We are a start-up that rents out watch posts: a camera held high over a festival, a port or an accident site for a whole shift. Free-flying drones come down every half hour, so our customers need a quadcopter surveillance drone that is powered through a tether. The first aircraft go to paying users this year, so we cannot wait for long-lead tools.

Two people carry it in one case and set it up on rough ground, often with cold hands. The ground unit, winch and tether exist already. The tether ends in a hook that takes a bar up to 6 mm thick and in a slack 5 mm tail with an M16 locking plug (two poles and earth).

| Need | Target or limit |
|---|---|
| Volume | 60 a year |
| Build cost, without tether and ground unit | 12,000 euros; all tooling 5,000 euros |
| Take-off mass, tether still on the winch | 8 kg |
| Case, inside, propellers fitted | 800 × 800 × 520 mm |
| Tether | 100 m, 2 kg, 400 V DC, 10 A |
| Power on board | 3.8 kW |
| Pull at the aircraft | winch 10 N steady; 60 N in a snatch, tether weight included |
| Watch | 8 hours at 100 m, wind 8 m/s |
| Day camera | 1280 × 720, 30× optical zoom |
| Night camera | thermal, 640 × 480 |
| View | horizon to straight down, all round |
| Ground power lost | lands itself; 3 minutes of flight in reserve |
| Weather | 0 to 35 °C, light rain |
| Landing shock | twice its weight, on one side |
| In the field | set up, change battery and cameras without tools |

**Design reasoning**

**What the tether asks of the rotors**

At take-off the rotors lift 8 kg, 78 N. At 100 m they also carry the 2 kg tether and the winch's 10 N: 108 N, or 27 N each. A snatch makes it 78 + 60 = 138 N, 35 N each.

I choose 18-inch propellers on direct-drive outrunners that give 42 N each. I estimate 0.65 N m at 25 N, and torque follows thrust, so 27 N takes 0.70 N m and 42 N takes 1.1. The motor gives 0.056 N m per ampere: 0.9 N m at 16 A without end, 1.4 at its controller's 25 A. Wind of 8 m/s adds some 2 N, which brings the steady load to 0.75 N m, 84 % of the rating. A gear would only add wear.

Ideal hover power at 27 N is 27^1.5 / √(2 × 1.2 × 0.163) = 224 W a rotor. With half of the input reaching the air, the aircraft draws about 1.8 kW. A 15-inch propeller needs 18/15 of that, 2.2 kW. This decides the reserve: a 12-cell, 2.6 Ah pack holds 115 Wh, and 80 % of it lasts 3.1 minutes at 1.8 kW but only 2.5 at 2.2 kW. A 2.0 Ah pack would also fall short.

The motors stand 855 mm apart across the diagonal, 605 mm from neighbour to neighbour, which leaves 150 mm between tips.

**Folding without loading the lock**

The arms must fold to fit the case. If they folded downward, the lock would hold the thrust: 42 N × 288 mm = 12.1 N m, or about 750 N on a lock 16 mm from the pin. I fold them sideways about upright pins instead. The clevis's cheeks then bear the thrust, and the lock sees little more than the motor's torque, at most 1.4 N m / 16 mm = 88 N. The aircraft also stays on its skids while it folds. All four arms turn the same way and end in a 694 mm square, blades along its sides.

A sprung plunger with a 6° cone wedges each open arm against an adjustable stop screw, so play is taken out at assembly and wear can be followed. Root and socket are milled from 6061, the pin is 420 stainless, and the socket turns between PTFE washers. The phase leads cross the fold in one 6 mm sleeve between two flared nylon bushes.

The arm is a 16 × 1 mm tube of 7075. At the socket's mouth it takes 42 N × 247 mm = 10.4 N m, which is 62 MPa. Stiffness matters more: it bends 2.2 mm at full thrust, and with 0.35 kg at its end it rings near 37 Hz. The rotors hover at 70 to 82 Hz, so they pass through that only as they spin up or down.

**A frame that is also a bay**

The arm roots sit between two 2 mm plates, 40 mm apart. The 13.3 N m at a root's screws becomes a couple of about 320 N in the plates, 80 N on each of four M3 screws. A single 4 mm plate would weigh the same and bend instead, and it would leave no bay for the battery, speed controllers and distribution board. Carbon-epoxy would be lighter, but the cost aim and the need to earth the frame favour laser-cut 7075 with pressed-in nuts.

The tooling limit settles the shells. Moulds for a canopy and belly 283 mm long would cost well over 5,000 euros, so at 60 a year I have them sintered in PA12, 2 mm thick, filled and painted. Ducts, battery tray, yoke and camera pod are sintered too, which lets them carry shaped passages and funnels. Tubes are sawn and, where screws cross them, drilled in jigs. The rubber feet need the only mould, a small one in two parts.

**Pulling past the camera**

The camera belongs under the middle, and so does the tether. Anchored at the belly's tail, 113 mm aft, a 60 N snatch would pitch the aircraft with 6.8 N m. I hang a bail from the two legs, in line with the camera's tilt axis and 18 mm aft of the rotors' centre, which leaves 1.1 N m. The bail is 6 mm stainless rod, the thickest that the hook takes. Taken as a beam it sees 30 N × 74 mm = 2.2 N m, 105 MPa, against about 205 for 304; 5 mm rod would see 182, which leaves little for a snatch from the side. A torsion spring lifts it behind the camera when the tether slackens, so the aircraft lands on its skids. The bail weighs 55 g and asks 25 N mm; the spring gives 69.

Pan and tilt are direct-drive gimbal motors of 0.12 N m with encoders, and a slip ring sits in the pan shaft. Tilt runs from 25° above to 100° below the airframe's level, to allow for its lean in wind. Both cameras stand on a 4 mm aluminium angle, since nylon is some forty times less stiff. Four silicone dampers carry the unit in compression.

**Power, heat and rain**

A potted converter turns 400 V into a 50 V bus. Full thrust takes 73 A; on a 25 V bus it would take 146, beyond the 90 A plugs. Converter and battery feed the distribution board through an ideal diode each, so neither can short the other. A separate regulator board makes 12 V and 5 V, with fused branches.

At 1.8 kW the converter loses about 110 W. A 60 mm fan drives air through a finned sink and a gasketed duct to the tail. At half the fan's free 65 m³/h, that air warms by 10 K. I expect the sink to settle about 40 K over the outside air, still to be tested. Open vents mean that the body cannot be tight. The belly therefore drains, the plate under the distribution board has no window, and both boards are coated. Behind the nose inlets stands a baffle, a trough sintered with the canopy: air rises over its back, and rain runs down it and out over the inlets' sills. Its passage of 550 mm² is wider than the inlets' 350.

The satellite receiver and compass stand on a mast behind the body, some 200 mm above the heavy wiring. There a 36 A pair spaced 11 mm leaves about 2 µT. Behind the tail, the mast also lets the canopy lift off without passing over it.

**Building and opening it**

Roots, leg sockets, speed controllers, tray and distribution board go on the lower plate; then the arms are pinned in and their leads plugged. The upper plate closes the bay and takes mast, converter, sink, fan and avionics. Lower shell, legs, bail, camera, battery, door and canopy follow, and the propellers come last. Four windows in the upper plate, under the modem and the regulator board, reach the motor plugs later.

**Against the brief**

- Volume: 60 a year suits these processes.
- Cost and tooling: not costed; both must be added up from suppliers' prices before release. Sintered shells, sawn tubes, laser-cut plates and bought drives serve them.
- Mass: met on an estimate of 6.9 kg; to be weighed.
- Case: met, 694 × 694 × 463 mm.
- Tether: met at the M16 socket, the tail's clips and the 6 mm bail.
- Power: 3.8 kW is missed on the 50 V bus. The bought converter is rated at 3.8 kW, but the tether's 400 V × 10 A, less some 6 % lost in the converter, leaves 3.77 kW, and the voltage drop along 100 m has still to be worked out. Full thrust takes an estimated 3.65 kW, a thin margin that is to be tested; if the drop eats it, the flight controller must cap the thrust.
- Pull: met by calculation for a snatch straight down, which gives the bail 105 MPa of its 205. A snatch from the side may still bend it and is to be tested.
- Eight hours in 8 m/s wind: to be tested.
- Cameras: met by the bought units.
- View: the movement is met, ±180° of pan and the full tilt. A clear view all round is missed. Looking square to either side, the camera has a leg and a bail lug before it and, some 42° down, a skid, so the aircraft must turn. Straight down, the bail and the tether are in the picture. Do your watches allow the time that a turn takes, and a tether across the view below? I see no cheap cure, as camera and tether both belong under the middle.
- Ground power lost: the flight controller is to land the aircraft when the converter's voltage falls, with 3.1 minutes in reserve at the mass limit; both to be tested. That is only 3 % over the need, on an estimated power, and a pack at 0 °C gives less; if it falls short, pack and tray must grow.
- Weather: to be tested in heat, cold and rain. The body is not rain-tight, and this is its weakest point. Water in the electronics could drop the aircraft on people, so a drained baffle stands behind the nose inlets; what it costs in cooling air has to be measured.
- Landing: 157 N on one leg gives it 32 MPa. If one foot takes it all, the leg sees 157 N × 98 mm = 15.4 N m, about 100 MPa of 240, and the skid 157 N × 75 mm = 11.8 N m, 203 MPa of about 500; the whole gear is to be drop-tested.
- No tools: met. Lock knobs free the arms, a quarter-turn latch opens the battery door, and four thumb screws and one plug release the camera. The screws' heads are only 2.5 mm high, so they are to be tried with cold hands.

I won't release the aircraft to fly over people until all the tests above are passed, the landing without ground power among them; the view stays open too, until you have answered the question above.

design.py (build123d, millimetres) builds the pieces and their assembly, and ends with product, the parts list, where each made piece names the folder of its shop programs. Part 1 of 4:

FILE: design.py
"""Tethered surveillance quadcopter: four arms that fold sideways, a two-axis day and night camera, a backup battery behind a door.

z is up, the nose looks along -y, and the rotors stand evenly round the z axis.
"""

import functools
import math

from build123d import *


# ---------------------------------------------------------------- fasteners: A2 stainless; metal threads without a nylon ring or patch take thread locker
M3, M3_PITCH, M3_CLEAR, M3_CORE = 3, 0.5, 3.4, 2.5
M2, M2_PITCH, M2_CLEAR = 2, 0.4, 2.4
INSERT_D, INSERT_L = 4, 4  # heat-set insert M3
CLINCH_HOLE, STUD_D = 4.2, 4  # self-clinching nuts and standoffs M3; the earth stud M4
UNIT_THREAD = 5  # depth of the M3 holes in bought cases
TAPPING_D, TAPPING_PILOT = 2.2, 1.75

# ---------------------------------------------------------------- centre frame
PLATE_T = 2
LOWER_Z = 194  # underside of the lower plate
BAY_H = 40  # room between the plates
BAY_Z = LOWER_Z + PLATE_T
UPPER_Z = BAY_Z + BAY_H
TOP_Z = UPPER_Z + PLATE_T
PLATE_CORNERS = [(50, -126, 6), (110, -66, 6), (110, 66, 6), (42, 134, 6)]  # x, y, radius; the +x half
SPACER_D, SPACER_THREAD, SPACER_DRILL = 6, 8, 10.5
SPACERS = [(53, -112), (105, 0), (38, 126)]
REAR_WAY, SIDE_WAY = (24, 113), (54, 8)  # cable ways in the upper plate
CABLE_WAY, GROMMET_LIP = (31, 17), 2  # its grommet leaves 27 x 13, which passes each lead with its plug on, the XT90 too
LOWER_WINDOW = (-66, 60, 64)  # y, width, length; under the distribution board the plate is whole
UPPER_WINDOWS = [(-68, 56, 30), (-12, 56, 44), (48, 56, 44)]
WINDOW_R = 10
PLUG_WINDOWS, PLUG_WINDOW = [(90, -18), (90, 18)], (28, 22, 5)  # in the upper plate, over the motors' plugs

# ---------------------------------------------------------------- arms
ARM_ANGLES = (225, 315, 45, 135)  # rotors 1 to 4
MOTOR_R = 427.5
DIHEDRAL = 7
ROOT_R, ROOT_Z = 136, BAY_Z + BAY_H / 2  # the root's origin, on the tube's axis
ROOT_W, ROOT_BACK, STOP_X = 36, 46, -3
FORK_LOW, FORK_TOP, FORK_NOSES = -15.5, 19, (11.5, 26.5)  # underside and top of the clevis; the reach of its lower and upper cheek
ROOT_WINDOW, ROOT_WINDOW_X = (30, 24, 5.5), -25
ROOT_BOLTS = [(x, y) for x in (-33, -19) for y in (-11, 11)]
WAY_D, BUSH, BUSH_L = 10, (8, 12, 1), 7  # way of the motor's leads, and its bush in the motor mount: bore, flange and its thickness
FLARE_D, FLARE_DEPTH, FLARE_R, FLARE_BORE = 15, 4, 3.2, 7.5  # a flared bush covers each mouth at the fold
FOLD_BUSH_L, SOCKET_BUSH_L = 8.5, 14.5  # each lines the whole way, in the root and in the socket
TONGUE_W, TONGUE_H, TONGUE_Z, WASHER_T, FORK_PLAY = 22, 22, 2, 0.5, 0.2
TONGUE_TOP, FORK_H = TONGUE_Z + TONGUE_H / 2, TONGUE_H + 2 * WASHER_T + FORK_PLAY
LUG_R, TOE, LOCK_FLANK, HEEL_GAP = 7, 5, 15, 0.5  # the tongue's end and heel stand clear of the root all through the fold
TONGUE_END, STOP_SCREW_AT, STOP_SCREW = STOP_X + HEEL_GAP, (-8, 8.5), (4, 6)  # the open arm's adjustable stop: y and z; thread and length
PIVOT, PIVOT_D, PIVOT_PLAY, FOLD = (STOP_X + LUG_R, 11), 5, 0.04, 90  # the upright pin stands beside the leads' way
LOCK, LOCK_THREAD, LOCK_PITCH, LOCK_THREAD_L = (20, 10), 8, 0.75, 5.5  # tapered index plunger in the upper cheek
LOCK_PIN_D, LOCK_PIN_PLAY, LOCK_TRAVEL, LOCK_HEXAGON, LOCK_KNOB = 5, 0.04, 4.5, (10, 2.5), (16, 8)
LOCK_TIP_D, LOCK_TAPER, LOCK_DEPTH, LOCK_RESERVE = 4, 6, 3.5, 1  # its cone: degrees a side; how deep it sits; how much further it can follow wear
LOCK_BUSH_D, LOCK_BUSH_L, LOCK_DRAW = 7, 4, 0.15  # the hardened seat is this much wider and off centre: the cone bears on one flank and wedges the arm on its stop
LOCK_SEATS = [(LOCK[0], LOCK[1] + LOCK_DRAW), (PIVOT[0] + LOCK[1] - PIVOT[1], PIVOT[1] - LOCK[0] + PIVOT[0])]  # in the tongue: open, folded
PIN_GRIP = FORK_TOP - FORK_LOW
PIN_HEAD_D, PIN_HEAD_H, PIN_TAIL, PIN_CENTRE = 8, 1.5, 2.5, 1.3
CLIP_GROOVE_D, CLIP_GROOVE_W, CLIP_T, CLIP_PLAY = 4, 0.8, 0.7, 0.25  # DIN 6799 size 4
SOCKET_L, SOCKET_FLOOR, SOCKET_NECK, SOCKET_D = 45, 11, 26, 19.8
EAR, EAR_W, EAR_DROP, EAR_BLEND = (37, -14), 12, 18, 5.2  # the socket's clamp screw, and the lug that it passes
EAR_NOTCH, EAR_NOTCH_AT, EAR_WAIST, EAR_FLAT = 7, 28.5, 10.5, 4  # between the tongue and the lug; the lug's flat beyond its screw
SAW_R, SAW_DROP = 16, 22  # the slit's run-out
TUBE_FIT = 0.1
TUBE_D, TUBE_WALL, TUBE_L = 16, 1, 265
TUBE_END = SOCKET_FLOOR + TUBE_L
SLEEVE_D, SLEEVE_WALL, SLEEVE_L = 18, 0.9, 74
SLEEVE_AT = (48, 158, 162, 162)  # from the root's origin, arm by arm
SEAT_Z = 265  # the motors stand on this level
MOUNT_W, MOUNT_GRIP, MOUNT_NOSE, MOUNT_BACK, MOUNT_KEEL = 22, 36, 22, 3, 17
MOUNT_MOUTH = TUBE_END - MOUNT_GRIP
TABLE_W, TABLE_T, TABLE_BACK, TABLE_HOLE = 32, 4, 20, 11
SLIT = 1.2
CLAMP_AT, CLAMP_DROP, CLOCK_AT, CLOCK_D = (6, 16), 12.5, 28, 3.2  # from the mount's mouth
CLOCK_IN = MOUNT_GRIP - CLOCK_AT  # the tube's two clocking holes lie this far from its ends, on opposite sides
CORNER_R = 3.2  # left by a 6 mm cutter

# ---------------------------------------------------------------- motors and propellers
BELL_D, MOTOR_H, MOTOR_BASE_D, MOTOR_BASE_T = 57, 28, 49, 4.5
STATOR_D, STACK, STACK_Z, SLOTS, MAGNETS = 50, 14, 7.5, 24, 28
TOOTH_W, COIL_W, COIL_FLANK = 2.4, 5.8, 83  # a stator tooth; its coil's width at the outer end, and the angle of its flanks
MOTOR_PCD, MOTOR_TUBE_D, MOTOR_SHAFT_D = 25, 18, 6
BEARING_D, BEARING_W, BEARING_Z = 15, 5, (2, 17)  # size 696
ABUTMENT_D, SHAFT_RING_T = 8, 0.7  # the shaft's shoulder and its retaining ring bear on the bearings' inner rings
HUB_D, HUB_T, HUB_BORE, HUB_PITCH, HUB_THREAD = 24, 5.5, 4, 12, 5.5
PROP_WASHER_D, PROP_WASHER_T = 20, 1.5
BLADE = [  # radius, leading edge, trailing edge, pitch angle, thickness
    (9, 7, -7, 0, 4.6), (22, 8, -9, 6, 4.6), (36, 10, -16, 17, 4.4), (54, 12, -25, 21, 4.2), (76, 14, -29, 18, 4),
    (110, 14, -26, 13, 3.5), (150, 12, -21, 10, 2.8), (190, 9, -15, 8, 2.1), (218, 7, -11, 7, 1.6), (227.5, 3, -8, 7, 1.1)]
PROP_ANGLES = (89, 94, 110, 99)
PARKED = 45  # for folding: the aircraft then stands on its skids within 700 x 700 mm

# ---------------------------------------------------------------- shells, PA12 here
WALL = 2
BELLY_Z, SEAM_Z, BAND_Z, CROWN_Z = 190, 244, 257, 350
SEAM_GAP, LIP_T, LIP_H = 0.5, 1.2, 4.5  # a lip behind the seam keeps rain out
NOSE_Y, TAIL_Y = -137, 146
WAIST = [(53, NOSE_Y, 20), (112, -78, 22), (127, 0, 150), (124, 66, 22), (44, TAIL_Y, 22)]  # x, y, radius; the +x half
SHOULDER = [(52, -126, 5), (112, -71, 6), (126, 0, 150), (123, 68, 20), (44, 143, 22)]
RIDGE = [(-150, 287), (-77, 323), (0, 340), (55, 344), (100, 339), (130, 326), (155, 304)]  # y, z along the roof
ROOF_AXIS_Z, ROOF_EDGE_R = -40, 4.5
SCOOP_R, SCOOP_AT = 150, (184, -209, 300)
VENT_W, VENT_H, VENT_PITCH, VENT_Z = 3.5, 21, 17.5, 268
BAFFLE_X, BAFFLE_Y, BAFFLE_TOP = 38.5, -125, 281  # trough behind the air inlets: half its inner width, the inside of its back, its top
EXHAUST_W, EXHAUST_H, EXHAUST_PITCH, EXHAUSTS, EXHAUST_Z = 5.5, 37, 8.5, 8, 277.5
INTAKE_W, INTAKE_L = 4.5, 28  # air inlets and drains along the belly's rim, clear of the plates and of both boards
INTAKES, TAIL_DRAIN_Y = [(114.5, -4, 90), (114.5, 30, 90), (69, -112, 45), (66, 115, -45)], 139  # x, y, angle; the +x half
NOTCH_W, NOTCH_Z, NOTCH_R = ROOT_W + 1.5, ROOT_Z + FORK_TOP + SEAM_GAP, 126  # where an arm leaves the shell
RIM_SCREW_Z, RIM_HOLE = 251, 3.6  # the holes are ISO 273 coarse, as both shells are printed
RIM_SCREWS = [(0, 0.25), (1, 0.55), (2, 0.55), (3, 0.75)]  # side of the waist, and how far along it
SHELL_SCREWS, SHELL_PAD = [(24, -114), (72, -44), (72, 38), (32, 88)], 0.5
DOOR_W, DOOR_GAP, DOOR_TOP = 120, 0.8, 243
HINGE_X, HINGE_W, HINGE_D, HINGE_LEAF, HINGE_PITCH = 36.5, 16, 4, 0.8, 8
HINGE_UP, HINGE_IN = 14, 6  # from the hinge line to its screws in the door and in the belly
HINGE_Y = NOSE_Y + WALL
LATCH_Z, LATCH_WING, LATCH_SHAFT_D, LATCH_SQUARE = 234, (22, 7, 7), 7.9, 5
CAM_T, CAM_REACH, CAM_W, WAVE_T, LATCH_BOSS, LATCH_KEY = 1.5, 19, 14, 0.6, 3, 1.5
CAM_DEPTH = WALL + LATCH_BOSS + WAVE_T  # from the door's outside to the cam
KEEPER_T, KEEPER_RAMP, KEEPER_H, KEEPER_X, KEEPER_DIP = 3.5, 6, 11.5, (-17, 10), 0.5  # behind the canopy's rim
PAD_SIZE, PAD_Z, PAD_SEAT = (50, 14, 5), 208, 6  # on its seat the foam is squeezed by 30 %
ANTENNA_Y, ANTENNA_Z, ANTENNA_TURN = -38, (283, 268), (14, 168)
SMA_D, SMA_PITCH, SMA_PAD_D, SMA_PAD_OUT, SMA_PAD_IN = 6.35, 0.706, 12, 0.5, 4  # SMA, 1/4-36
SMA_NUT_T, SMA_OUT, SMA_GRIP, SMA_TAIL, SMA_PLUG_L = 1.8, 14, 5, 12, 14
SMA_BOOT_D, SMA_BOOT_L = 8.5, 6  # black sleeve between the canopy and each coupling
WHIP_D, WHIP_RUN, WHIP_R, WHIP_BEND, WHIP_RISE, WHIP_HEAD = 4.5, 24, 24, 68, 22, (23, 16)

# ---------------------------------------------------------------- landing gear
SKID_X, SKID_D, SKID_L, SKID_WALL = 106, 10, 250, 1
FOOT_D, FOOT_END_D, FOOT_L, FOOT_Y = 19, 15, 24, 98
FOOT_BORE = SKID_D - 0.7
SKID_Z = FOOT_D / 2
CAP_D, CAP_L, CAP_IN, CAP_EDGE = 11.5, 5, 10, 2
BOND_GAP = 0.25  # in the raw bore of a tube
CAP_STEM_D = SKID_D - 2 * SKID_WALL - BOND_GAP
SPLAY, LEG_Y, LEG_D, LEG_WALL = 11, -10, 16, 1
LEG_SPAN = (LOWER_Z - SKID_Z) / math.cos(math.radians(SPLAY))  # from the plate to the skid's axis
LEG_X = SKID_X - LEG_SPAN * math.sin(math.radians(SPLAY))
LEG_BASE, LEG_BASE_R, LEG_BOLTS = (28, 44), 3, (16, 33)
LEG_LEAN = 5  # how far the splayed socket stands out over its base
LEG_TOP, LEG_BOSS, LEG_BOSS_R, LEG_BOSS_END = 10, 22, 8, 40
CORE_D, CORE_L, CORE_HOLE = LEG_D - 2 * LEG_WALL - BOND_GAP, 15, 10  # tapped core in each end of a leg
TEE_FLOOR, TEE_TOP, TEE_W, TEE_SLEEVE_D, TEE_L = 9, 36, 21, 15, 46
LEG_L = round(LEG_SPAN) - LEG_TOP - TEE_FLOOR
LEG_HOLES = (CORE_HOLE, LEG_L - CORE_HOLE)
LEG_BOLT_AT, TEE_BOLT_AT = LEG_TOP + LEG_HOLES[0], LEG_SPAN - LEG_TOP - LEG_HOLES[1]
FIT, PRINT_FIT = 0.1, 0.3

# ---------------------------------------------------------------- tether bail: its spring holds it up behind the camera until the tether pulls it down
BAIL_D, BAIL_TAIL, BAIL_PIN_D, BAIL_PIN_L, BAIL_HOLE, BAIL_PLAY = 6, 5, 4, 25, 4.2, 0.3  # rod, and its length past the pivot; shoulder screw
BAIL_FLAT, BAIL_FLAT_T, BAIL_FLAT_W, BAIL_BLEND = 18, 0.45 * BAIL_D, 1.74 * BAIL_D, BAIL_D  # its hammered ends
BAIL_DROP, BAIL_SIDE_R, BAIL_SIDE, BAIL_R = BAIL_FLAT - BAIL_TAIL + BAIL_BLEND, 41, 50, 93  # straight from the pivot; radius and angle of each side bend; the middle bow
BAIL_X = BAIL_SIDE_R + (BAIL_R - BAIL_SIDE_R) * math.cos(math.radians(BAIL_SIDE))
BAIL_REACH = BAIL_DROP + BAIL_R - (BAIL_R - BAIL_SIDE_R) * math.sin(math.radians(BAIL_SIDE))  # hanging plumb, it stays 30 above the soles
BAIL_LUG_Z, BAIL_LUG, BAIL_STOP = 122, (23, 24, 18), (3, 10.5)  # the lug's sleeve on the leg: height; size. Its stops: length, and place from the pivot
BAIL_LEG_X = SKID_X - (BAIL_LUG_Z - SKID_Z) * math.tan(math.radians(SPLAY))
BAIL_BOSS_D, BAIL_CHEEK, BAIL_ROOF = 11, (5, 18), 4  # the spring's arbor; thickness and width of the cheek that carries it; the roof over both
BAIL_HEAD_X, BAIL_BOSS_X = BAIL_X - BAIL_FLAT_T / 2 - BAIL_PLAY, BAIL_X + BAIL_FLAT_T / 2 + BAIL_PLAY
COIL_WIRE, COIL_R, COIL_PITCH, COIL_TURNS, COIL_WIND = 1.2, 7, 1.3, 10, 90  # 0.76 N mm a degree: wound up so far when stowed, it gives 69 N mm, nearly three times what the bail's weight asks
COIL_TAIL, COIL_HOOK_Y, COIL_HOOK, COIL_HOOK_R = 14, 22, 4, 2.4  # one leg bears on the lug's roof, the other hooks under the bail
TAIL_D, TAIL_CLIP_AT = 5, (-75, 70)  # the tether's slack tail is clipped to a lug and to the belly

# ---------------------------------------------------------------- mast
MAST_Y, MAST_D, MAST_WALL, MAST_Z, MAST_L = 175, 15, 1, 264, 184
MAST_FOOT_W, MAST_FOOT_H, MAST_FOOT_Y, MAST_SOCKET_Z, MAST_WAY_D, MAST_WAY_R = 22, 16, 112, 290, 8, 14
MAST_SCREWS = [(x, y) for x in (-7, 7) for y in (118, 129)]
PUCK_D, PUCK_Z, PUCK_SEAM, PUCK_H, PUCK_NECK_D, PUCK_NECK = 68, MAST_Z + MAST_L + 2, 4, 13, 19, 8
PUCK_SCREW_R, GNSS_D = 27, 44

PAN_Y, TILT_Z = 18, 105
CRADLE_PITCH, CRADLE_POST, CRADLE_SIDE, CRADLE_HOLE = 76, 20, 90, 48
CRADLE_KEY = 10  # one post stands off the square, so that the unit goes on one way only
CRADLE_Z = LOWER_Z - CRADLE_POST - PLATE_T
DAMPER_D, DAMPER_WAIST, DAMPER_H, DAMPER_STUD, DAMPER_R = 8, 6, 8, 5, 34
GIMBAL_Z = CRADLE_Z + PLATE_T + DAMPER_H  # underside of the gimbal plate
SERVO_D, SERVO_H, SERVO_PCD, SERVO_BORE, SERVO_THREAD = 40, 16, 26, 9, 5.5
YOKE_TOP, YOKE_T, YOKE_W, YOKE_SINK = GIMBAL_Z - SERVO_H, 8, 44, 1.8
CHEEK_R, CHEEK_X, CHEEK_WALL, TILT_X = 41, (31, 52), 3, 45
POD_L, POD_H, POD_R, POD_LEFT, POD_END_R = 92, 64, 22, -47.5, 15
POD_RIGHT, POD_SIDE_T, POD_LIP = TILT_X - SERVO_H, 3, 8
DAY_CAMERA, DAY_X, DAY_WINDOW = (41, 76, 44), 1, 36
THERMAL_CAMERA, THERMAL_X, THERMAL_Y, THERMAL_WINDOW = (21, 24, 21), -31, -15, 22
DAY_SCREWS = [(DAY_X + x, y) for x in (-11, 11) for y in (-16, 16)]
THERMAL_SCREWS = [(THERMAL_X, THERMAL_Y + y) for y in (-6, 6)]
DAY_THREAD, THERMAL_THREAD = 5, 6.5
SHELF, SHELF_T, SHELF_X = (65, 50, 45), 4, POD_RIGHT - 1.5  # aluminium angle under both cameras: reach, length, height; its back
SHELF_Z, TILT_WAY_D, RISER = -DAY_CAMERA[2] / 2 - SHELF_T, 12, (13, 20)  # its underside, from the tilt axis
SNOUT, GLASS_T = 1, 1.5
STABILISER, STABILISER_AT = (14, 19, 24), (-29.5, 12)
SLIP_D, SLIP_SHAFT_D, SLIP_FLANGE_T, PAN_LEAD = 8.5, 5, 4.5, (0, -17)
TILT = (-25, 100)
STOP_R, STOP_PEG, STOP_RIB, STOP_ANGLES = 30, (6, 8), (13, 4), (160 + TILT[0], 200 + TILT[1])  # hard stops, 10 degrees beyond each end of the tilt
POD_VENT_W, POD_VENT_X = 2.5, range(-24, 9, 8)
PAYLOAD_AT, PAYLOAD_D, PAYLOAD_L, PAYLOAD_NOSE, PAYLOAD_DROP, PAYLOAD_TAIL = (-58, -46), 9, 10, (6, 8), 11.5, 22  # the unit's one plug
PAYLOAD_THREAD = 5.5  # its socket goes in from inside, with its finished leads
TUNNEL = (2.5, 6.5)  # its roof and floor, below the yoke's top

# ---------------------------------------------------------------- power and avionics
BATTERY, BATTERY_Y, STRAP = (88, 117, 34), -67, (56, 6, 6)  # 12 cells
TRAY_FLOOR, TRAY_WALL, TRAY_PLAY, TRAY_END, TRAY_POCKET, EAR_T = 3, 2, 0.6, 7, 2, 4.5
TRAY_FUNNEL, PLUG_GAP = 1.5, 0.2  # the tray's end wall leads the pack's plug into the board's socket and takes the door's push
BATTERY_PAD, BATTERY_PAD_X, BATTERY_LEAD_IN = (8, 80, 4), 36, 0.8  # foam over the pack, squeezed by a quarter, leaves it 3 mm to swell
BATTERY_BACK, BATTERY_Z = BATTERY_Y + BATTERY[1] / 2, BAY_Z + TRAY_FLOOR
TRAY_SCREWS = [(51.5, -58), (51.5, -16)]
XT90, XT90_PITCH, XT30, XT30_PITCH = (20.9, 10), 10.9, (10.2, 5.2), 5  # width and height; pole to pole
BOARD_T, BOARD_R, BOARD_POST = 1.6, 2, 6
PDB, PDB_Y, PDB_HOLES = (96, 70), 34, (88, 62)
PDB_Z = BAY_Z + BOARD_POST
BATTERY_SOCKET_X, SUPPLY_SOCKET_X, ESC_SOCKET_Y = -14, 22, (-20, -5.5)  # on the distribution board
XT90_L, XT30_L, PLUG_L, PLUG_NOSE, CUP_L = 25, 13, 9, 6, 7  # CUP_L: the hood over an XT90's solder cups
XT90_HOLE, XT30_HOLE, VH_HOLE, VH_PITCH = 3.8, 1.9, 1.7, 3.96
VH, XH, PH = (7.9, 8.5, 15), (10, 5.8, 9), (10, 4.5, 8)  # sockets with their plugs: one family each for 50 V, 12 V and the flight controller
PDB_TOP = PDB_Z + BOARD_T
POLE_Z = PDB_TOP + XT90[1] / 2
PDB_PLUGS = {"aux": (28.5, -29), "switch": (0, 0), "sense": (4.5, 8)}
REGULATOR, REGULATOR_AT, REGULATOR_HOLES = (44, 100), (83, 0), (36, 92)
REGULATOR_Z = TOP_Z + BOARD_POST
REGULATOR_PLUGS = {"in": (-16.5, 0, 90), "controller": (-16.5, -14, 90), "camera": (-16.5, 14, 90), "fan": (0, -44, 0), "modem": (0, 44, 0)}  # x, y, angle
ESC, ESC_AT, ESC_PITCH = (24, 40, 12), (96, 27), 24
CONVERTER, CONVERTER_Y, CONVERTER_SCREWS = (84, 130, 20), 20, (102, 100)
SINK_W, SINK_L, SINK_H, SINK_BASE, FINS, FIN_T = 80, 120, 30, 4, 18, 1.2
FIN_PITCH = (SINK_W - FIN_T) / (FINS - 1)
LANE_X = (SINK_W - FIN_T) / 2 - FIN_PITCH  # the second fin from each side is left out, for screws and studs
SINK_FRONT, SINK_Z = CONVERTER_Y - CONVERTER[1] / 2, TOP_Z + CONVERTER[2]
SINK_SCREWS = [(x * LANE_X, y) for x in (-1, 1) for y in (12, SINK_L - 12)]
FAN_S, FAN_T, FAN_P, FAN_HOLE, FAN_BORE, FAN_HUB, FAN_BLADES = 60, 25, 50, 4.3, 57, 31, 7
FAN_Y, FAN_Z, DUCT_FLANGE, DUCT_WALL = -87, TOP_Z + 32, 6, 1.5
DUCT_SCREWS = [(x, FAN_Y + 5) for x in (-52, 52)]
OUTLET, OUTLET_Z, OUTLET_KNEE, OUTLET_SCREWS = (68, 36), 278, 90, [(-25, 82), (25, 82)]  # its floor ends 1 above the slots' sills
GASKET_W, GASKET_T, GASKET_GAP = 4, 4, 2.8  # foam between the outlet duct and the tail wall, squeezed by 30 %
CHIMNEY_Y = 92  # where the mast's lead passes through the outlet duct
DECK_POST, DECK_POSTS, DECK_TAIL = CONVERTER[2] + SINK_H + 0.2, [(55, -16), (55, 52)], 12  # the deck lies 0.2 over the fins
DECK_Z = TOP_Z + DECK_POST
CONTROLLER, CONTROLLER_DAMPERS = (56, 46, 18), (2 * LANE_X, 36)
CONTROLLER_Z = DECK_Z + PLATE_T + DAMPER_H
GEL_WAIST = 4  # on four gel mounts of 0.4 N/mm the controller rings at 25 Hz, under the arms' 37 and the rotors' 70 to 82
RECEIVER, RECEIVER_AT = (28, 20, 9), (-20, 56)
MODEM, MODEM_AT, MODEM_PITCH = (34, 70, 18), (-83, 6), 80
TETHER_D, TETHER_L = 16, 14
SWITCH_Y, SWITCH_Z, SWITCH_D, SWITCH_L, FINGER_HOLE = 140, 218, 12, 16, 17  # on the frame, behind a hole in the tail: the lower shell carries no lead
BRACKET, BRACKET_FOOT, BRACKET_SCREWS = (22, 3), (38, 16), [(-14, 128.5), (14, 128.5)]  # width and thickness of its wall; its foot
EARTH_STUDS, EARTH_WASHER_T = [(-8, 95, LOWER_Z, (90, 175)), (-66, 100, UPPER_Z, (25, -22))], 0.8  # one in each plate, with the angles of its two terminals
RING_T, RING_L, RING_AXIS = 0.75, 17, 1.65  # crimp ring terminal M4

TERMINAL = (18, 12, 10)  # sealed boxes on the converter's back
LEAD_PLUG, LEAD_PLUG_L, LEAD_NOSE = (6, 3.5), 4, 3
CONTROLLER_PORTS = {  # its face (0 is the front), the place along that face, the height
    "right drives": (90, 2, 8), "power": (90, -14, 13), "left drives": (270, -2, 8), "modem": (270, 10, 13),
    "gimbal": (270, -10, 13), "receiver": (180, 15, 13), "satellites": (180, 0, 8), "sense": (180, -12, 8)}
MODEM_PORTS = {"power": (0, 24), "controller": (7, -16), "video": (7, -5.4)}
RECEIVER_PORT, COAX_PORTS = (5, 0), [(-2, -26), (-13, -20)]
BULLET, COAX_PLUG = (4.8, 7, 3.5, 5), (3.6, 6, 2.4, 3)  # diameter and length of the body, then of the nose
PHASE_Y, PHASE_STEP, PHASE_PITCH = -10, 5.5, 2.4  # three sockets in a slanted row on each speed controller
PHASE_D, PHASE_SLEEVE_D = 2.3, 6  # one sleeve carries the three leads across the fold
BAY_RUN, ESC_RUN, CEILING_RUN, DUCT_RUN, TOP_RUN = 216, 224, 229, 257, 268  # heights at which the leads cross

# ================================================================ helpers
BOTTOM = (Align.CENTER, Align.CENTER, Align.MIN)
TOP = (Align.CENTER, Align.CENTER, Align.MAX)
FLIP, ALONG_ARM, FORWARD, AFT = Rot(180, 0, 0), Rot(0, 90, 0), Rot(90, 0, 0), Rot(-90, 0, 0)  # each turns z that way


def both_sides(points):
    """Each point, and its mirror image across x = 0."""
    return [(side * x, y) for x, y in points for side in (1, -1)]


def corners_of(width, length, x=0, y=0):
    return [(x + i * width / 2, y + j * length / 2) for i in (-1, 1) for j in (-1, 1)]


def ring_of(radius, count, start=0):
    return [(radius * math.cos(a), radius * math.sin(a)) for a in (math.radians(start + 360 * k / count) for k in range(count))]


def lean(along, above):
    """A place given along and above the arm tube's axis, as x and z from the root's origin."""
    c, s = math.cos(math.radians(DIHEDRAL)), math.sin(math.radians(DIHEDRAL))
    return along * c - above * s, along * s + above * c


def on_mount(along, above):
    """A place along and above the tube's axis, as x and z from the middle of the motor's seat."""
    x, z = lean(along, above)
    return x - (MOTOR_R - ROOT_R), z - (SEAT_Z - ROOT_Z)


def rounded(corners, inset=0):
    """A face inside corners (x, y, radius) that run anticlockwise; inset moves its edge inward."""
    arcs = []
    for before, (x, y, radius), after in zip([corners[-1], *corners], corners, [*corners[1:], corners[0]]):
        here = Vector(x, y)
        a, b = (Vector(*before[:2]) - here).normalized(), (Vector(*after[:2]) - here).normalized()
        half, middle = math.acos(a.dot(b)) / 2, (a + b).normalized()
        centre = here + middle * (radius / math.sin(half))
        spokes = [here + way * (radius / math.tan(half)) - centre for way in (a, b)]
        shrink = 1 - inset / radius if radius else 1
        arcs.append([centre + v * shrink for v in (spokes[0], middle * -radius, spokes[1])] if radius else [here])
    edges = []
    for arc, following in zip(arcs, [*arcs[1:], arcs[0]]):
        edges += [Edge.make_three_point_arc(*arc)] if len(arc) == 3 else []
        edges.append(Edge.make_line(arc[-1], following[0]))
    return Face(Wire(edges))


def plan(half, z=0, inset=0):
    """The outline of a shell or plate at height z, from the corners of its +x half."""
    return Pos(0, 0, z) * rounded([*half, *[(-x, y, r) for x, y, r in reversed(half)]], inset)


def on_waist(side, share, z, hand=1):
    """A plane on the shell's outside, its z pointing out, part of the way along one side of the waist."""
    a, b = (Vector(hand * x, y) for x, y, _ in WAIST[side:side + 2])
    way = (b - a).normalized()
    return Plane(a + (b - a) * share + Vector(0, 0, z), x_dir=(0, 0, 1), z_dir=Vector(way.Y, -way.X) * hand)


RIM_PLANES = [on_waist(side, share, RIM_SCREW_Z, hand) for side, share in RIM_SCREWS for hand in (1, -1)]
ANTENNA_PLANES = [on_waist(1, (ANTENNA_Y - WAIST[1][1]) / (WAIST[2][1] - WAIST[1][1]), z, -1) for z in ANTENNA_Z]
HINGE_SCREW_X = [side * HINGE_X + k * HINGE_PITCH / 2 for side in (-1, 1) for k in (-1, 1)]
CRADLE_HOLES = [(x, y - CRADLE_KEY * (x < 0 < y)) for x, y in corners_of(CRADLE_PITCH, CRADLE_PITCH)]
CRADLE_POSTS = [(x, y + PAN_Y) for x, y in CRADLE_HOLES]
TETHER_AT = (-REAR_WAY[0], REAR_WAY[1])
TAIL_LEAN = (TAIL_Y - SHOULDER[-1][1]) / (CROWN_Z - BAND_Z)
OUTLET_END = Plane((0, TAIL_Y - WALL - TAIL_LEAN * (OUTLET_Z - BAND_Z), OUTLET_Z), x_dir=(1, 0, 0), z_dir=(0, 1, TAIL_LEAN)).offset(-GASKET_GAP)  # parallel to the tail wall


# ================================================================ shells
@functools.cache
def canopy_body(inset):
    """The canopy as a solid, or the room inside it: faceted walls under a domed roof, with a scoop each side of the nose."""
    with BuildPart() as roof:
        with BuildSketch(Plane.YZ):
            with BuildLine():
                Spline(*[(y, z - inset * 1.05) for y, z in RIDGE])
                Polyline((RIDGE[-1][0], RIDGE[-1][1] - inset * 1.05), (RIDGE[-1][0], ROOF_AXIS_Z), (RIDGE[0][0], ROOF_AXIS_Z), (RIDGE[0][0], RIDGE[0][1] - inset * 1.05))
            make_face()
        revolve(axis=Axis((0, 0, ROOF_AXIS_Z), (0, 1, 0)))
    with BuildPart() as body:
        loft([plan(WAIST, BAND_Z, inset), plan(SHOULDER, CROWN_Z, inset)], ruled=True)
        add(roof.part.rotate(Axis((0, 0, ROOF_AXIS_Z), (0, 1, 0)), 180), mode=Mode.INTERSECT)
        fillet(body.faces().sort_by(Axis.Z)[-1].edges(), ROOF_EDGE_R - inset)
        extrude(plan(WAIST, BAND_Z, inset), amount=BAND_Z - NOTCH_Z + inset, dir=(0, 0, -1))
        with Locations(*[(side * SCOOP_AT[0], *SCOOP_AT[1:]) for side in (1, -1)]):
            Sphere(SCOOP_R + inset, mode=Mode.SUBTRACT)
    return body.part


def make_canopy():
    sill = VENT_Z - VENT_H / 2
    with BuildPart() as baffle:  # air rises over its back; rain runs down it and out over the inlets' sills
        with BuildSketch(Plane.YZ):  # its front edge lies within the nose wall
            Polygon((NOSE_Y + 1, sill - 2.5), (BAFFLE_Y + WALL, sill - 2.5), (BAFFLE_Y + WALL, BAFFLE_TOP), (NOSE_Y + 4, BAFFLE_TOP), align=None)
        extrude(amount=BAFFLE_X + WALL, both=True)
        with BuildSketch(Plane.YZ):
            Polygon((NOSE_Y, sill), (BAFFLE_Y, sill + 3), (BAFFLE_Y, CROWN_Z), (NOSE_Y, CROWN_Z), align=None)
        extrude(amount=BAFFLE_X, both=True, mode=Mode.SUBTRACT)
    with BuildPart() as canopy:
        add(canopy_body(0))
        add(canopy_body(WALL), mode=Mode.SUBTRACT)
        add(baffle.part)
        with BuildSketch(Plane.XY.offset(NOTCH_Z)):  # the rim is cut back to the seam, but for a tab over each arm
            Circle(2 * TAIL_Y)
            with PolarLocations(ROOT_R, 4, 45):
                Rectangle(20, NOTCH_W - 2 * SEAM_GAP, mode=Mode.SUBTRACT)
        extrude(amount=SEAM_Z - NOTCH_Z, mode=Mode.SUBTRACT)
        with BuildSketch(Plane.XZ.offset(-NOSE_Y)):  # air inlets
            with Locations((0, VENT_Z)), GridLocations(VENT_PITCH, 0, 5, 1):
                SlotOverall(VENT_H, VENT_W, rotation=90)
        extrude(amount=-5, mode=Mode.SUBTRACT)  # through the wall and the edge of the baffle's floor, which drains there
        with BuildSketch(Plane.XZ.offset(-TAIL_Y)):  # air outlets
            with Locations((0, EXHAUST_Z)), GridLocations(EXHAUST_PITCH, 0, EXHAUSTS, 1):
                SlotOverall(EXHAUST_H, EXHAUST_W, rotation=90)
        extrude(amount=10, mode=Mode.SUBTRACT)
        with Locations((0, TAIL_Y, TOP_Z)):  # way for the mast's foot
            Box(MAST_FOOT_W + 1, 10, MAST_FOOT_H + 0.5, align=BOTTOM, mode=Mode.SUBTRACT)
        with Locations(*[plane.offset(SMA_PAD_OUT) for plane in ANTENNA_PLANES]):
            Cylinder(SMA_PAD_D / 2, SMA_PAD_IN, align=TOP)
            Cylinder(SMA_D / 2 + 0.15, 20, mode=Mode.SUBTRACT)
        with Locations(*RIM_PLANES):
            Cylinder(RIM_HOLE / 2, 10, mode=Mode.SUBTRACT)
        face = HINGE_Y + KEEPER_T
        with BuildSketch(Plane.YZ.offset(KEEPER_X[0])):  # keeper: its ramp draws the door shut
            Polygon((HINGE_Y, SEAM_Z), (face, SEAM_Z + KEEPER_RAMP), (face, SEAM_Z + KEEPER_H), (HINGE_Y, SEAM_Z + KEEPER_H), align=None)
        extrude(amount=KEEPER_X[1] - KEEPER_X[0], dir=(1, 0, 0))
        with Locations(Pos(0, face, LATCH_Z + CAM_REACH - CAM_W / 2) * AFT):  # detent: the door's pad presses the locked cam into this dip
            Cone(CAM_W / 2 + PRINT_FIT, CAM_W / 2 + PRINT_FIT + KEEPER_DIP, KEEPER_DIP, align=TOP, mode=Mode.SUBTRACT)
    return canopy.part


def tail_clip():
    """Section of a clip for the tether's tail; it stands on y = 0 and opens toward +y."""
    outside = TAIL_D + 2.4
    with BuildSketch() as clip:
        Rectangle(outside, outside / 2, align=(Align.CENTER, Align.MIN))
        with Locations((0, outside / 2)):
            Circle(outside / 2)
            Circle(TAIL_D / 2, mode=Mode.SUBTRACT)
            Rectangle(TAIL_D - 0.8, outside, align=(Align.CENTER, Align.MIN), mode=Mode.SUBTRACT)
    return clip.sketch


@functools.cache
def tub_body(inset):
    """The lower shell with its door as a solid, or the room inside them."""
    with BuildPart() as body:
        extrude(plan(WAIST, BELLY_Z + inset, inset), amount=SEAM_Z - SEAM_GAP - BELLY_Z, dir=(0, 0, 1))
    return body.part


def make_lower_shell():
    doorway = DOOR_W + 2 * DOOR_GAP
    with BuildPart() as lug:
        Box(20, 10, INSERT_L + 1.5, align=TOP)
        chamfer(lug.faces().sort_by(Axis.Z)[-1].edges().sort_by(Axis.X)[-1], 1.5)
    with BuildPart() as tub:
        add(tub_body(0))
        chamfer(tub.edges().group_by(Axis.Z)[0], 1)
        add(tub_body(WALL), mode=Mode.SUBTRACT)
        with BuildSketch(Plane.XY.offset(BELLY_Z)):  # doorway; the belly stops short of the door
            with Locations((0, NOSE_Y)):
                Rectangle(doorway, 30)
            add(plan(WAIST, 0, WALL + DOOR_GAP), mode=Mode.SUBTRACT)
        extrude(amount=SEAM_Z - BELLY_Z, mode=Mode.SUBTRACT)
        with BuildSketch(Plane.XY.offset(BELLY_Z + 20)):  # jambs that the door shuts on
            add(plan(WAIST, 0, WALL))
            add(plan(WAIST, 0, 2 * WALL), mode=Mode.SUBTRACT)
            with Locations(*both_sides([(doorway / 2 - 0.5, NOSE_Y)])):
                Rectangle(7, 40, mode=Mode.INTERSECT)
        extrude(amount=20)
        for inset, way in ((WALL, -1), (WALL + PRINT_FIT, 1)):  # a ledge, and on it the lip that stands inside the canopy's rim
            with BuildSketch(Plane.XY.offset(SEAM_Z - SEAM_GAP)):
                add(plan(WAIST, 0, inset))
                add(plan(WAIST, 0, WALL + PRINT_FIT + LIP_T), mode=Mode.SUBTRACT)
                with Locations((0, NOSE_Y)):
                    Rectangle(doorway, 40, mode=Mode.SUBTRACT)
            extrude(amount=way * LIP_H)
        with BuildSketch(Plane.XY.offset(ROOT_Z + FORK_LOW - SEAM_GAP)):  # notches for the arm roots
            with PolarLocations(NOTCH_R + 15, 4, 45):
                Rectangle(30, NOTCH_W)
        extrude(amount=SEAM_Z - BELLY_Z, mode=Mode.SUBTRACT)
        for plane in RIM_PLANES:  # lugs that locate the canopy and hold its inserts
            with Locations(plane.offset(-WALL) * Pos(-5, 0)):
                add(lug.part)
            with Locations(plane):
                Cylinder(INSERT_D / 2, 20, mode=Mode.SUBTRACT)
        with Locations(*[(x, y, BELLY_Z - SHELL_PAD) for x, y in both_sides(SHELL_SCREWS)]):
            Cylinder(4.5, LOWER_Z - BELLY_Z + SHELL_PAD, align=BOTTOM)
            Cylinder(M3_CLEAR / 2, 10, mode=Mode.SUBTRACT)
        with BuildSketch(Plane.XY.offset(BELLY_Z)):  # openings in the belly
            with Locations(*both_sides([(LEG_X, LEG_Y)])):
                RectangleRounded(LEG_BASE[0] + 2, LEG_BASE[1] + 2, 2)
            with Locations(*both_sides([(LEG_X + LEG_LEAN, LEG_Y)])):
                RectangleRounded(LEG_BASE[0] + 2, LEG_BOSS + 2, 4)
            with Locations(*CRADLE_POSTS):
                Circle(4.5)
            with Locations((0, PAN_Y), TETHER_AT):
                Circle(12)
            with Locations(PAYLOAD_AT):
                Circle(7.5)
            with Locations(*[Location((side * x, y), side * angle) for x, y, angle in INTAKES for side in (1, -1)], (0, TAIL_DRAIN_Y)):
                SlotOverall(INTAKE_L, INTAKE_W)
            with Locations(*both_sides([(HINGE_X, HINGE_Y)])):
                Rectangle(HINGE_W + 1, HINGE_D + 1)
        extrude(amount=WALL, mode=Mode.SUBTRACT)
        with BuildSketch(Plane(Pos(*TAIL_CLIP_AT, BELLY_Z) * Rot(0, 0, -45) * FORWARD * Rot(0, 0, 180))):
            add(tail_clip())
        extrude(amount=4, both=True)
        with Locations(*[(x, HINGE_Y + HINGE_IN, BELLY_Z) for x in HINGE_SCREW_X]):  # bosses for the hinges' screws
            Cylinder(2.7, 7.5, align=BOTTOM)
            Cylinder(TAPPING_PILOT / 2, 6.5, align=BOTTOM, mode=Mode.SUBTRACT)
        with Locations((0, TAIL_Y, TOP_Z - 0.5)):  # way for the mast's foot
            Box(MAST_FOOT_W + 1, 10, MAST_FOOT_H, align=BOTTOM, mode=Mode.SUBTRACT)
        with Locations(Location((0, TAIL_Y, SWITCH_Z), (90, 0, 0))):  # a finger reaches the arming switch here
            Cylinder(FINGER_HOLE / 2, 10, mode=Mode.SUBTRACT)
    return tub.part


def make_door():
    with BuildPart() as door:
        with BuildSketch(Plane.XY.offset(BELLY_Z)):
            add(plan(WAIST))
            add(plan(WAIST, 0, WALL), mode=Mode.SUBTRACT)
            with Locations((0, NOSE_Y)):
                Rectangle(DOOR_W, 30, mode=Mode.INTERSECT)
        extrude(amount=DOOR_TOP - BELLY_Z)
        with BuildSketch(Plane.XZ.offset(-NOSE_Y)):
            with Locations(*both_sides([(HINGE_X, BELLY_Z)])):
                Rectangle(HINGE_W + 1, HINGE_D + 1)
            with Locations(*[(x, BELLY_Z + HINGE_UP) for x in HINGE_SCREW_X]):
                Circle(M2_CLEAR / 2)
        extrude(amount=-2 * WALL, mode=Mode.SUBTRACT)
        with BuildSketch(Plane.XZ.offset(-HINGE_Y)), Locations((0, LATCH_Z)):  # the latch's bearing
            Circle(CAM_W / 2 + 0.5)
        extrude(amount=-LATCH_BOSS)
        with BuildSketch(Plane.XZ.offset(-HINGE_Y)):  # stops for the cam, locked and open
            with Locations((CAM_W / 2, LATCH_Z + 3)):
                Rectangle(4, 5.5, align=(Align.MIN, Align.MIN))
            with Locations((-6, LATCH_Z - CAM_W / 2)):
                Rectangle(6, 3.5, align=(Align.MAX, Align.MAX))
        extrude(amount=WALL - CAM_DEPTH - CAM_T)
        with BuildSketch(Plane.XZ.offset(-NOSE_Y)), Locations((0, LATCH_Z)):
            Circle((LATCH_SHAFT_D + PRINT_FIT) / 2)
        extrude(amount=-CAM_DEPTH, mode=Mode.SUBTRACT)
        with BuildSketch(Plane.XZ.offset(-HINGE_Y)), Locations((0, PAD_Z)):  # seat for the pad
            RectangleRounded(*PAD_SIZE[:2], 3)
        extrude(amount=-PAD_SEAT)
    return door.part


def latch_square(side):
    """The spigot's section: with one corner cut off, it takes the cam one way only."""
    with BuildSketch() as square:
        Rectangle(side, side)
        chamfer(square.vertices().group_by(Axis.Y)[0].sort_by(Axis.X)[0], LATCH_KEY)
    return square.sketch


def make_latch_knob():
    """Quarter-turn wing, level when locked and upright when open; z = 0 bears on the door and the shaft points to -z."""
    length, width, height = LATCH_WING
    with BuildPart() as knob:
        with BuildSketch():
            RectangleRounded(length, width, 2)
        extrude(amount=height)
        fillet(knob.edges().group_by(Axis.Z)[-1], 1.2)
        Cylinder(5.5, 1.5, align=BOTTOM)
        Cylinder(LATCH_SHAFT_D / 2, CAM_DEPTH, align=TOP)
        with BuildSketch(Plane.XY.offset(-CAM_DEPTH)):
            add(latch_square(LATCH_SQUARE))
        extrude(amount=0.2 - CAM_T)
        with Locations((0, 0, -CAM_DEPTH - CAM_T)):
            Cylinder(TAPPING_PILOT / 2, 8, align=BOTTOM, mode=Mode.SUBTRACT)
    return knob.part


def make_latch_cam():
    with BuildPart() as cam:
        with BuildSketch():
            with Locations((0, (CAM_REACH - CAM_W / 2) / 2)):
                SlotOverall(CAM_REACH + CAM_W / 2, CAM_W, rotation=90)
            add(latch_square(LATCH_SQUARE + PRINT_FIT), mode=Mode.SUBTRACT)
        extrude(amount=CAM_T)
    return cam.part


def make_door_pad():
    """Foam that presses the battery on its plug."""
    with BuildPart() as pad:
        with BuildSketch():
            RectangleRounded(*PAD_SIZE[:2], 3)
        extrude(amount=PAD_SIZE[2])
    return pad.part


# ================================================================ arms
def root_side():
    """The root seen from the side, before its fork is cut."""
    high, (low_nose, top_nose) = BAY_H / 2, FORK_NOSES
    return rounded([(-ROOT_BACK, -high, 2), (-11, -high, 2), (-6.5, FORK_LOW, 5.5), (low_nose, FORK_LOW, 2), (low_nose, TONGUE_Z, 5.5), (top_nose, TONGUE_Z, 1),
                    (top_nose, FORK_TOP, 2), (-8, FORK_TOP, 5.5), (-11, high, 2), (-ROOT_BACK, high, 2)])


def root_plan():
    """The root seen from above: the upper cheek narrows to a lobe round the lock."""
    half, nose = ROOT_W / 2, FORK_NOSES[1]
    return rounded([(-ROOT_BACK, -half, 0), (PIVOT[0], -half, 8), (nose, 4, 7), (nose, half, 7), (-ROOT_BACK, half, 0)])


def make_arm_root():
    """Clevis between the plates, with an upright pin; x points outward."""
    with BuildPart() as root:
        with BuildSketch(Plane.XZ):
            add(root_side())
            with Locations((ROOT_WINDOW_X, 0)):  # the motor's leads turn out through this window
                RectangleRounded(*ROOT_WINDOW, mode=Mode.SUBTRACT)
        extrude(amount=ROOT_W / 2, both=True)
        extrude(root_plan(), amount=BAY_H, both=True, mode=Mode.INTERSECT)
        with Locations((STOP_X, 0, TONGUE_Z)):
            Box(ROOT_W, 2 * ROOT_W, FORK_H, align=(Align.MIN, Align.CENTER, Align.CENTER), mode=Mode.SUBTRACT)
        with Locations(Plane.YZ):
            Cylinder(WAY_D / 2, -ROOT_WINDOW_X, align=TOP, mode=Mode.SUBTRACT)
        with BuildSketch(Plane.YZ.offset(STOP_X)):
            Circle(FLARE_D / 2)
        extrude(amount=-FLARE_DEPTH, mode=Mode.SUBTRACT)
        with BuildSketch(Plane.YZ.offset(STOP_X)), Locations(STOP_SCREW_AT):
            Circle(STOP_SCREW[0] / 2)
        extrude(amount=ROOT_WINDOW_X - STOP_X, mode=Mode.SUBTRACT)
        for places, size in (([PIVOT], PIVOT_D), ([LOCK], LOCK_THREAD), (ROOT_BOLTS, M3)):
            with Locations(*places):
                Cylinder(size / 2, 2 * BAY_H, mode=Mode.SUBTRACT)
    return root.part


def tube_plane(along):
    """Square to the tube, in the root's coordinates: x across, y up, z outward."""
    (x, z), (c, s) = lean(along, 0), lean(1, 0)
    return Plane((x, 0, z), x_dir=(0, 1, 0), z_dir=(c, 0, s))


def tongue_plan():
    """The socket seen from above. Open, its end butts on the stop screw; folded, its toe meets the root; the heel between them touches nothing."""
    sole, toe, end, heel = PIVOT[1] + LUG_R, PIVOT[0] + TOE, SOCKET_L + 2, LUG_R - HEEL_GAP
    slope = math.tan(math.atan2(LUG_R, TOE) - math.asin(heel / math.hypot(LUG_R, TOE)))  # of the tangent from the heel to the toe
    return rounded([(TONGUE_END, -TONGUE_W / 2, 1), (end, -TONGUE_W / 2, 0), (end, LOCK_FLANK, 0), (toe + sole - LOCK_FLANK, LOCK_FLANK, 5.5), (toe, sole, 0),
                    (TONGUE_END, sole - slope * (toe - TONGUE_END), heel)])


def socket_end():
    """The socket seen along the tube: round, with a keel for the clamp's lug."""
    with BuildSketch() as end:
        Circle(SOCKET_D / 2)
        Rectangle(EAR_W, EAR_DROP, align=(Align.CENTER, Align.MAX))
        fillet(end.vertices().group_by(Axis.Y)[1], EAR_BLEND)
    return end.sketch


def make_arm_socket():
    """Level tongue and slit tube clamp, in the root's coordinates."""
    with BuildPart() as socket:
        with BuildSketch(Plane.XY.offset(TONGUE_Z)):
            add(tongue_plan())
            with Locations(PIVOT):
                Circle(PIVOT_D / 2, mode=Mode.SUBTRACT)
        extrude(amount=TONGUE_H / 2, both=True)
        split(bisect_by=tube_plane(SOCKET_NECK), keep=Keep.BOTTOM)
        with BuildSketch(tube_plane(SOCKET_NECK)):
            add(socket_end())
        extrude(amount=SOCKET_L - SOCKET_NECK)
        with BuildSketch(Plane.XZ.offset(EAR_W / 2 + 0.5)):  # leaves only the lug of the keel
            with Locations(lean(EAR_NOTCH_AT, -EAR_WAIST - EAR_DROP / 2)):
                SlotOverall(EAR_DROP, EAR_NOTCH, rotation=90 + DIHEDRAL)
            Polygon(*[lean(*corner) for corner in ((EAR[0] + EAR_FLAT, -EAR_DROP), (SOCKET_L, -EAR_DROP), (SOCKET_L, -EAR_WAIST))], align=None)
        extrude(amount=-TONGUE_W, mode=Mode.SUBTRACT)
        for (x, y), size in zip(LOCK_SEATS, (LOCK_BUSH_D, LOCK_PIN_D)):
            with Locations((x, y, TONGUE_TOP)):
                Cylinder(size / 2, LOCK_DEPTH + LOCK_RESERVE, align=TOP, mode=Mode.SUBTRACT)
        with Locations(tube_plane(SOCKET_FLOOR)):
            Cylinder((TUBE_D + TUBE_FIT) / 2, SOCKET_L, align=BOTTOM, mode=Mode.SUBTRACT)
        with Locations(Plane.YZ.offset(TONGUE_END)):  # the leads' way, in line with the root's
            Cylinder(WAY_D / 2, SOCKET_FLOOR + CLOCK_IN, align=BOTTOM, mode=Mode.SUBTRACT)
            Cylinder(FLARE_D / 2, FLARE_DEPTH, align=BOTTOM, mode=Mode.SUBTRACT)
        with Locations(tube_plane(SOCKET_L)):
            Cone(TUBE_D / 2 - 0.5, TUBE_D / 2 + 0.5, 1, align=TOP, mode=Mode.SUBTRACT)
        with BuildSketch(Plane.XZ), Locations(lean(EAR[0] + SAW_R, -SAW_DROP)):
            SlotCenterToCenter(2 * SAW_R, 2 * SAW_R, rotation=DIHEDRAL)
        extrude(amount=SLIT / 2, both=True, mode=Mode.SUBTRACT)
        for place, size, way in ((EAR, M3, 1), (EAR, M3_CLEAR, -1), ((SOCKET_FLOOR + CLOCK_IN, 0), M3, 1)):  # clamp screw, clocking screw
            with BuildSketch(Plane.XZ), Locations(lean(*place)):
                Circle(size / 2)
            extrude(amount=way * TONGUE_W, mode=Mode.SUBTRACT)
    return socket.part


def flared_bush(length):
    """Flared mouth, one each side of the fold: the two cover the metal's edges and leave a pocket for the sleeved leads. z = 0 is flush with the face.."""
    bore, rim, shank = FLARE_BORE / 2, (FLARE_D - PRINT_FIT) / 2, (WAY_D - PRINT_FIT) / 2
    with BuildPart() as bush:
        with BuildSketch(Plane.XZ):
            add(rounded([(bore, -length, 0.6), (shank, -length, 0.3), (shank, -FLARE_DEPTH, 0), (rim, -FLARE_DEPTH, 0), (rim, 0, 0), (bore, 0, FLARE_R)]))
        revolve(axis=Axis.Z)
    return bush.part


def make_fold_bush():
    return flared_bush(FOLD_BUSH_L)

def make_socket_bush():
    return flared_bush(SOCKET_BUSH_L)


def make_hinge_pin():
    """z = 0 is the face under the head."""
    with BuildPart() as pin:
        Cylinder(PIN_HEAD_D / 2, PIN_HEAD_H, align=BOTTOM)
        Cylinder((PIVOT_D - PIVOT_PLAY) / 2, PIN_GRIP + PIN_TAIL, align=TOP)
        chamfer([pin.edges().filter_by(GeomType.CIRCLE).sort_by(Axis.Z)[k] for k in (0, -1)], 0.4)
        with BuildSketch(Plane.XY.offset(-PIN_GRIP - CLIP_PLAY)):
            Circle(PIVOT_D)
            Circle(CLIP_GROOVE_D / 2, mode=Mode.SUBTRACT)
        extrude(amount=-CLIP_GROOVE_W, mode=Mode.SUBTRACT)
        with Locations((0, 0, -PIN_GRIP - PIN_TAIL)):  # centre hole
            Cone(PIN_CENTRE * math.tan(math.radians(30)), 0, PIN_CENTRE, align=BOTTOM, mode=Mode.SUBTRACT)
    return pin.part


def tube(diameter, wall, length):
    with BuildPart() as piece:
        with BuildSketch():
            Circle(diameter / 2)
            Circle(diameter / 2 - wall, mode=Mode.SUBTRACT)
        extrude(amount=length)
    return piece.part


def make_arm_tube():
    with BuildPart() as arm:
        add(tube(TUBE_D, TUBE_WALL, TUBE_L))
        with Locations(Pos(0, 0, CLOCK_IN) * FORWARD, Pos(0, 0, TUBE_L - CLOCK_IN) * AFT):  # for the screws that clock it in socket and motor mount
            Cylinder(CLOCK_D / 2, TUBE_D, align=BOTTOM, mode=Mode.SUBTRACT)
    return arm.part


def make_arm_sleeve():
    return tube(SLEEVE_D, SLEEVE_WALL, SLEEVE_L)


def mount_plane(along):
    """Square to the tube, in the motor mount's coordinates: x across, y up, z outward."""
    x, z = on_mount(along, 0)
    return Plane((x, 0, z), x_dir=(0, 1, 0), z_dir=(lean(1, 0)[0], 0, lean(1, 0)[1]))


def make_motor_mount():
    """Slit tube clamp with a level table; the origin is the middle of the motor's seat."""
    slope = math.tan(math.radians(DIHEDRAL))
    front, back = on_mount(MOUNT_MOUTH + MOUNT_NOSE, -MOUNT_KEEL), on_mount(TUBE_END + MOUNT_BACK, -MOUNT_KEEL)
    side = [(*front, 0), (*back, 0), (back[0] + (back[1] + TABLE_T) * slope, -TABLE_T, CORNER_R), (0, -TABLE_T, 0), (0, 0, 0), (front[0] + front[1] * slope, 0, 0)]
    with BuildPart() as mount:
        with BuildSketch(Plane.XZ):
            add(rounded(side))
        extrude(amount=MOUNT_W / 2, both=True)
        with BuildSketch():
            Circle(TABLE_W / 2)
            Rectangle(TABLE_BACK, TABLE_W, align=(Align.MAX, Align.CENTER))
        extrude(amount=-TABLE_T)
        with BuildSketch(mount_plane(MOUNT_MOUTH)):
            Circle(MOUNT_W / 2)
            Rectangle(MOUNT_W, MOUNT_KEEL, align=(Align.CENTER, Align.MAX))
        extrude(amount=MOUNT_NOSE)
        with Locations(mount_plane(MOUNT_MOUTH)):
            Cylinder((TUBE_D + TUBE_FIT) / 2, MOUNT_GRIP, align=BOTTOM, mode=Mode.SUBTRACT)
            Cylinder(WAY_D / 2, MOUNT_GRIP + MOUNT_BACK + 1, align=BOTTOM, mode=Mode.SUBTRACT)
            Cone(TUBE_D / 2 + 0.5, TUBE_D / 2 - 0.5, 1, align=BOTTOM, mode=Mode.SUBTRACT)
            Box(SLIT, MOUNT_KEEL + 1, MOUNT_GRIP + MOUNT_BACK + 1, align=(Align.CENTER, Align.MAX, Align.MIN), mode=Mode.SUBTRACT)
        clamps = [on_mount(MOUNT_MOUTH + at, -CLAMP_DROP) for at in CLAMP_AT]
        for places, size, way in ((clamps, M3, 1), (clamps, M3_CLEAR, -1), ([on_mount(MOUNT_MOUTH + CLOCK_AT, 0)], M3, -1)):
            with BuildSketch(Plane.XZ), Locations(*places):
                Circle(size / 2)
            extrude(amount=way * MOUNT_W, mode=Mode.SUBTRACT)
        with BuildSketch():  # motor face: four M3 on a 25 mm circle
            Circle(TABLE_HOLE / 2)
            with PolarLocations(MOTOR_PCD / 2, 4, 45):
                Circle(M3_CLEAR / 2)
        extrude(amount=-TABLE_T, mode=Mode.SUBTRACT)
    return mount.part


def make_prop_washer():
    with BuildPart() as washer:
        with BuildSketch():
            Circle(PROP_WASHER_D / 2)
            Circle(HUB_BORE / 2 + 0.1, mode=Mode.SUBTRACT)
            with PolarLocations(HUB_PITCH / 2, 2):
                Circle(1.6, mode=Mode.SUBTRACT)
        extrude(amount=PROP_WASHER_T)
    return washer.part


# ================================================================ landing gear
LEG_PLANE = Plane(Rot(0, 180 - SPLAY, 0))  # z runs down the +x leg from the plate
BAIL_IN_LEG = Pos(0, 0, (LOWER_Z - BAIL_LUG_Z) / math.cos(math.radians(SPLAY)) - LEG_TOP) * Rot(0, SPLAY - 90, 0)  # the level screw of the bail's lug, in the leg's coordinates


def make_leg_socket():
    """z = 0 lies on the lower plate."""
    with BuildPart() as socket:
        Box(*LEG_BASE, 20, align=TOP)
        split(bisect_by=LEG_PLANE.offset(LEG_TOP), keep=Keep.BOTTOM)
        fillet(socket.edges().filter_by(Axis.Z), LEG_BASE_R)
        with BuildSketch(LEG_PLANE.offset(LEG_TOP)):
            RectangleRounded(LEG_BOSS, LEG_BOSS, LEG_BOSS_R)
            Circle((LEG_D + FIT) / 2, mode=Mode.SUBTRACT)
        extrude(amount=LEG_BOSS_END - LEG_TOP)
        with Locations(LEG_PLANE.offset(LEG_BOSS_END)):
            Cone(LEG_D / 2 - 0.5, LEG_D / 2 + 0.5, 1, align=TOP, mode=Mode.SUBTRACT)
        with Locations(LEG_PLANE.offset(LEG_BOLT_AT) * Rot(90, 0, 0)):
            Cylinder(CLOCK_D / 2, 2 * LEG_BOSS, mode=Mode.SUBTRACT)
        with Locations(*corners_of(*LEG_BOLTS)):
            Cylinder(M3 / 2, 40, mode=Mode.SUBTRACT)
    return socket.part


def make_leg():
    with BuildPart() as leg:
        add(tube(LEG_D, LEG_WALL, LEG_L))
        with Locations(*[Location((0, 0, z), (90, 0, 0)) for z in LEG_HOLES]):
            Cylinder(CLOCK_D / 2, 2 * LEG_D, mode=Mode.SUBTRACT)
        with Locations(BAIL_IN_LEG):
            Cylinder(CLOCK_D / 2, 2 * LEG_D, mode=Mode.SUBTRACT)
    return leg.part


def make_leg_core():
    """Fills the leg's end, so that its two screws clamp on solid metal."""
    with BuildPart() as core:
        Cylinder(CORE_D / 2, CORE_L, align=BOTTOM)
        chamfer(core.edges().group_by(Axis.Z)[-1], 0.5)
        with Locations(Location((0, 0, CORE_HOLE), (90, 0, 0))):
            Cylinder(M3 / 2, 2 * CORE_D, mode=Mode.SUBTRACT)
    return core.part


def make_tee():
    """The skid runs along y through the origin, the leg up z."""
    with BuildPart() as tee:
        with BuildSketch(Plane.XZ):
            RectangleRounded(TEE_SLEEVE_D, TEE_SLEEVE_D, 5)
        extrude(amount=TEE_L / 2, both=True)
        chamfer(tee.faces().filter_by(Axis.Y).edges(), 1)
        with BuildSketch():
            RectangleRounded(TEE_SLEEVE_D - 2, TEE_W + 4, 5)
        with BuildSketch(Plane.XY.offset(TEE_FLOOR)):
            RectangleRounded(TEE_W, TEE_W, 7.5)
        loft()
        with BuildSketch(Plane.XY.offset(TEE_FLOOR)):
            RectangleRounded(TEE_W, TEE_W, 7.5)
        extrude(amount=TEE_TOP - TEE_FLOOR)
        with Locations((0, 0, LEG_SPAN - LEG_TOP - LEG_L)):
            Cylinder((LEG_D + PRINT_FIT) / 2, TEE_TOP, align=BOTTOM, mode=Mode.SUBTRACT)
        chamfer(tee.edges().group_by(Axis.Z)[-1], 0.6)
        Cylinder((SKID_D + PRINT_FIT) / 2, 2 * TEE_L, rotation=(90, 0, 0), mode=Mode.SUBTRACT)
        with Locations(Location((0, 0, TEE_BOLT_AT), (90, 0, 0))):
            Cylinder(M3_CLEAR / 2, 2 * TEE_W, mode=Mode.SUBTRACT)
    return tee.part


def make_skid():
    return tube(SKID_D, SKID_WALL, SKID_L)


def make_foot():
    """Rubber barrel, stretched over the skid."""
    with BuildPart() as foot:
        with BuildSketch(Plane.XZ):
            Polygon((FOOT_BORE / 2, -FOOT_L / 2), (FOOT_END_D / 2, -FOOT_L / 2), (FOOT_D / 2, -FOOT_L / 4), (FOOT_D / 2, FOOT_L / 4), (FOOT_END_D / 2, FOOT_L / 2), (FOOT_BORE / 2, FOOT_L / 2), align=None)
        revolve(axis=Axis.Z)
    return foot.part


def make_skid_cap():
    with BuildPart() as cap:
        Cylinder(CAP_D / 2, CAP_L, align=BOTTOM)
        fillet(cap.edges().group_by(Axis.Z)[-1], CAP_EDGE)
        Cylinder(CAP_STEM_D / 2, CAP_IN, align=TOP)
        chamfer(cap.edges().group_by(Axis.Z)[0], 0.5)
    return cap.part
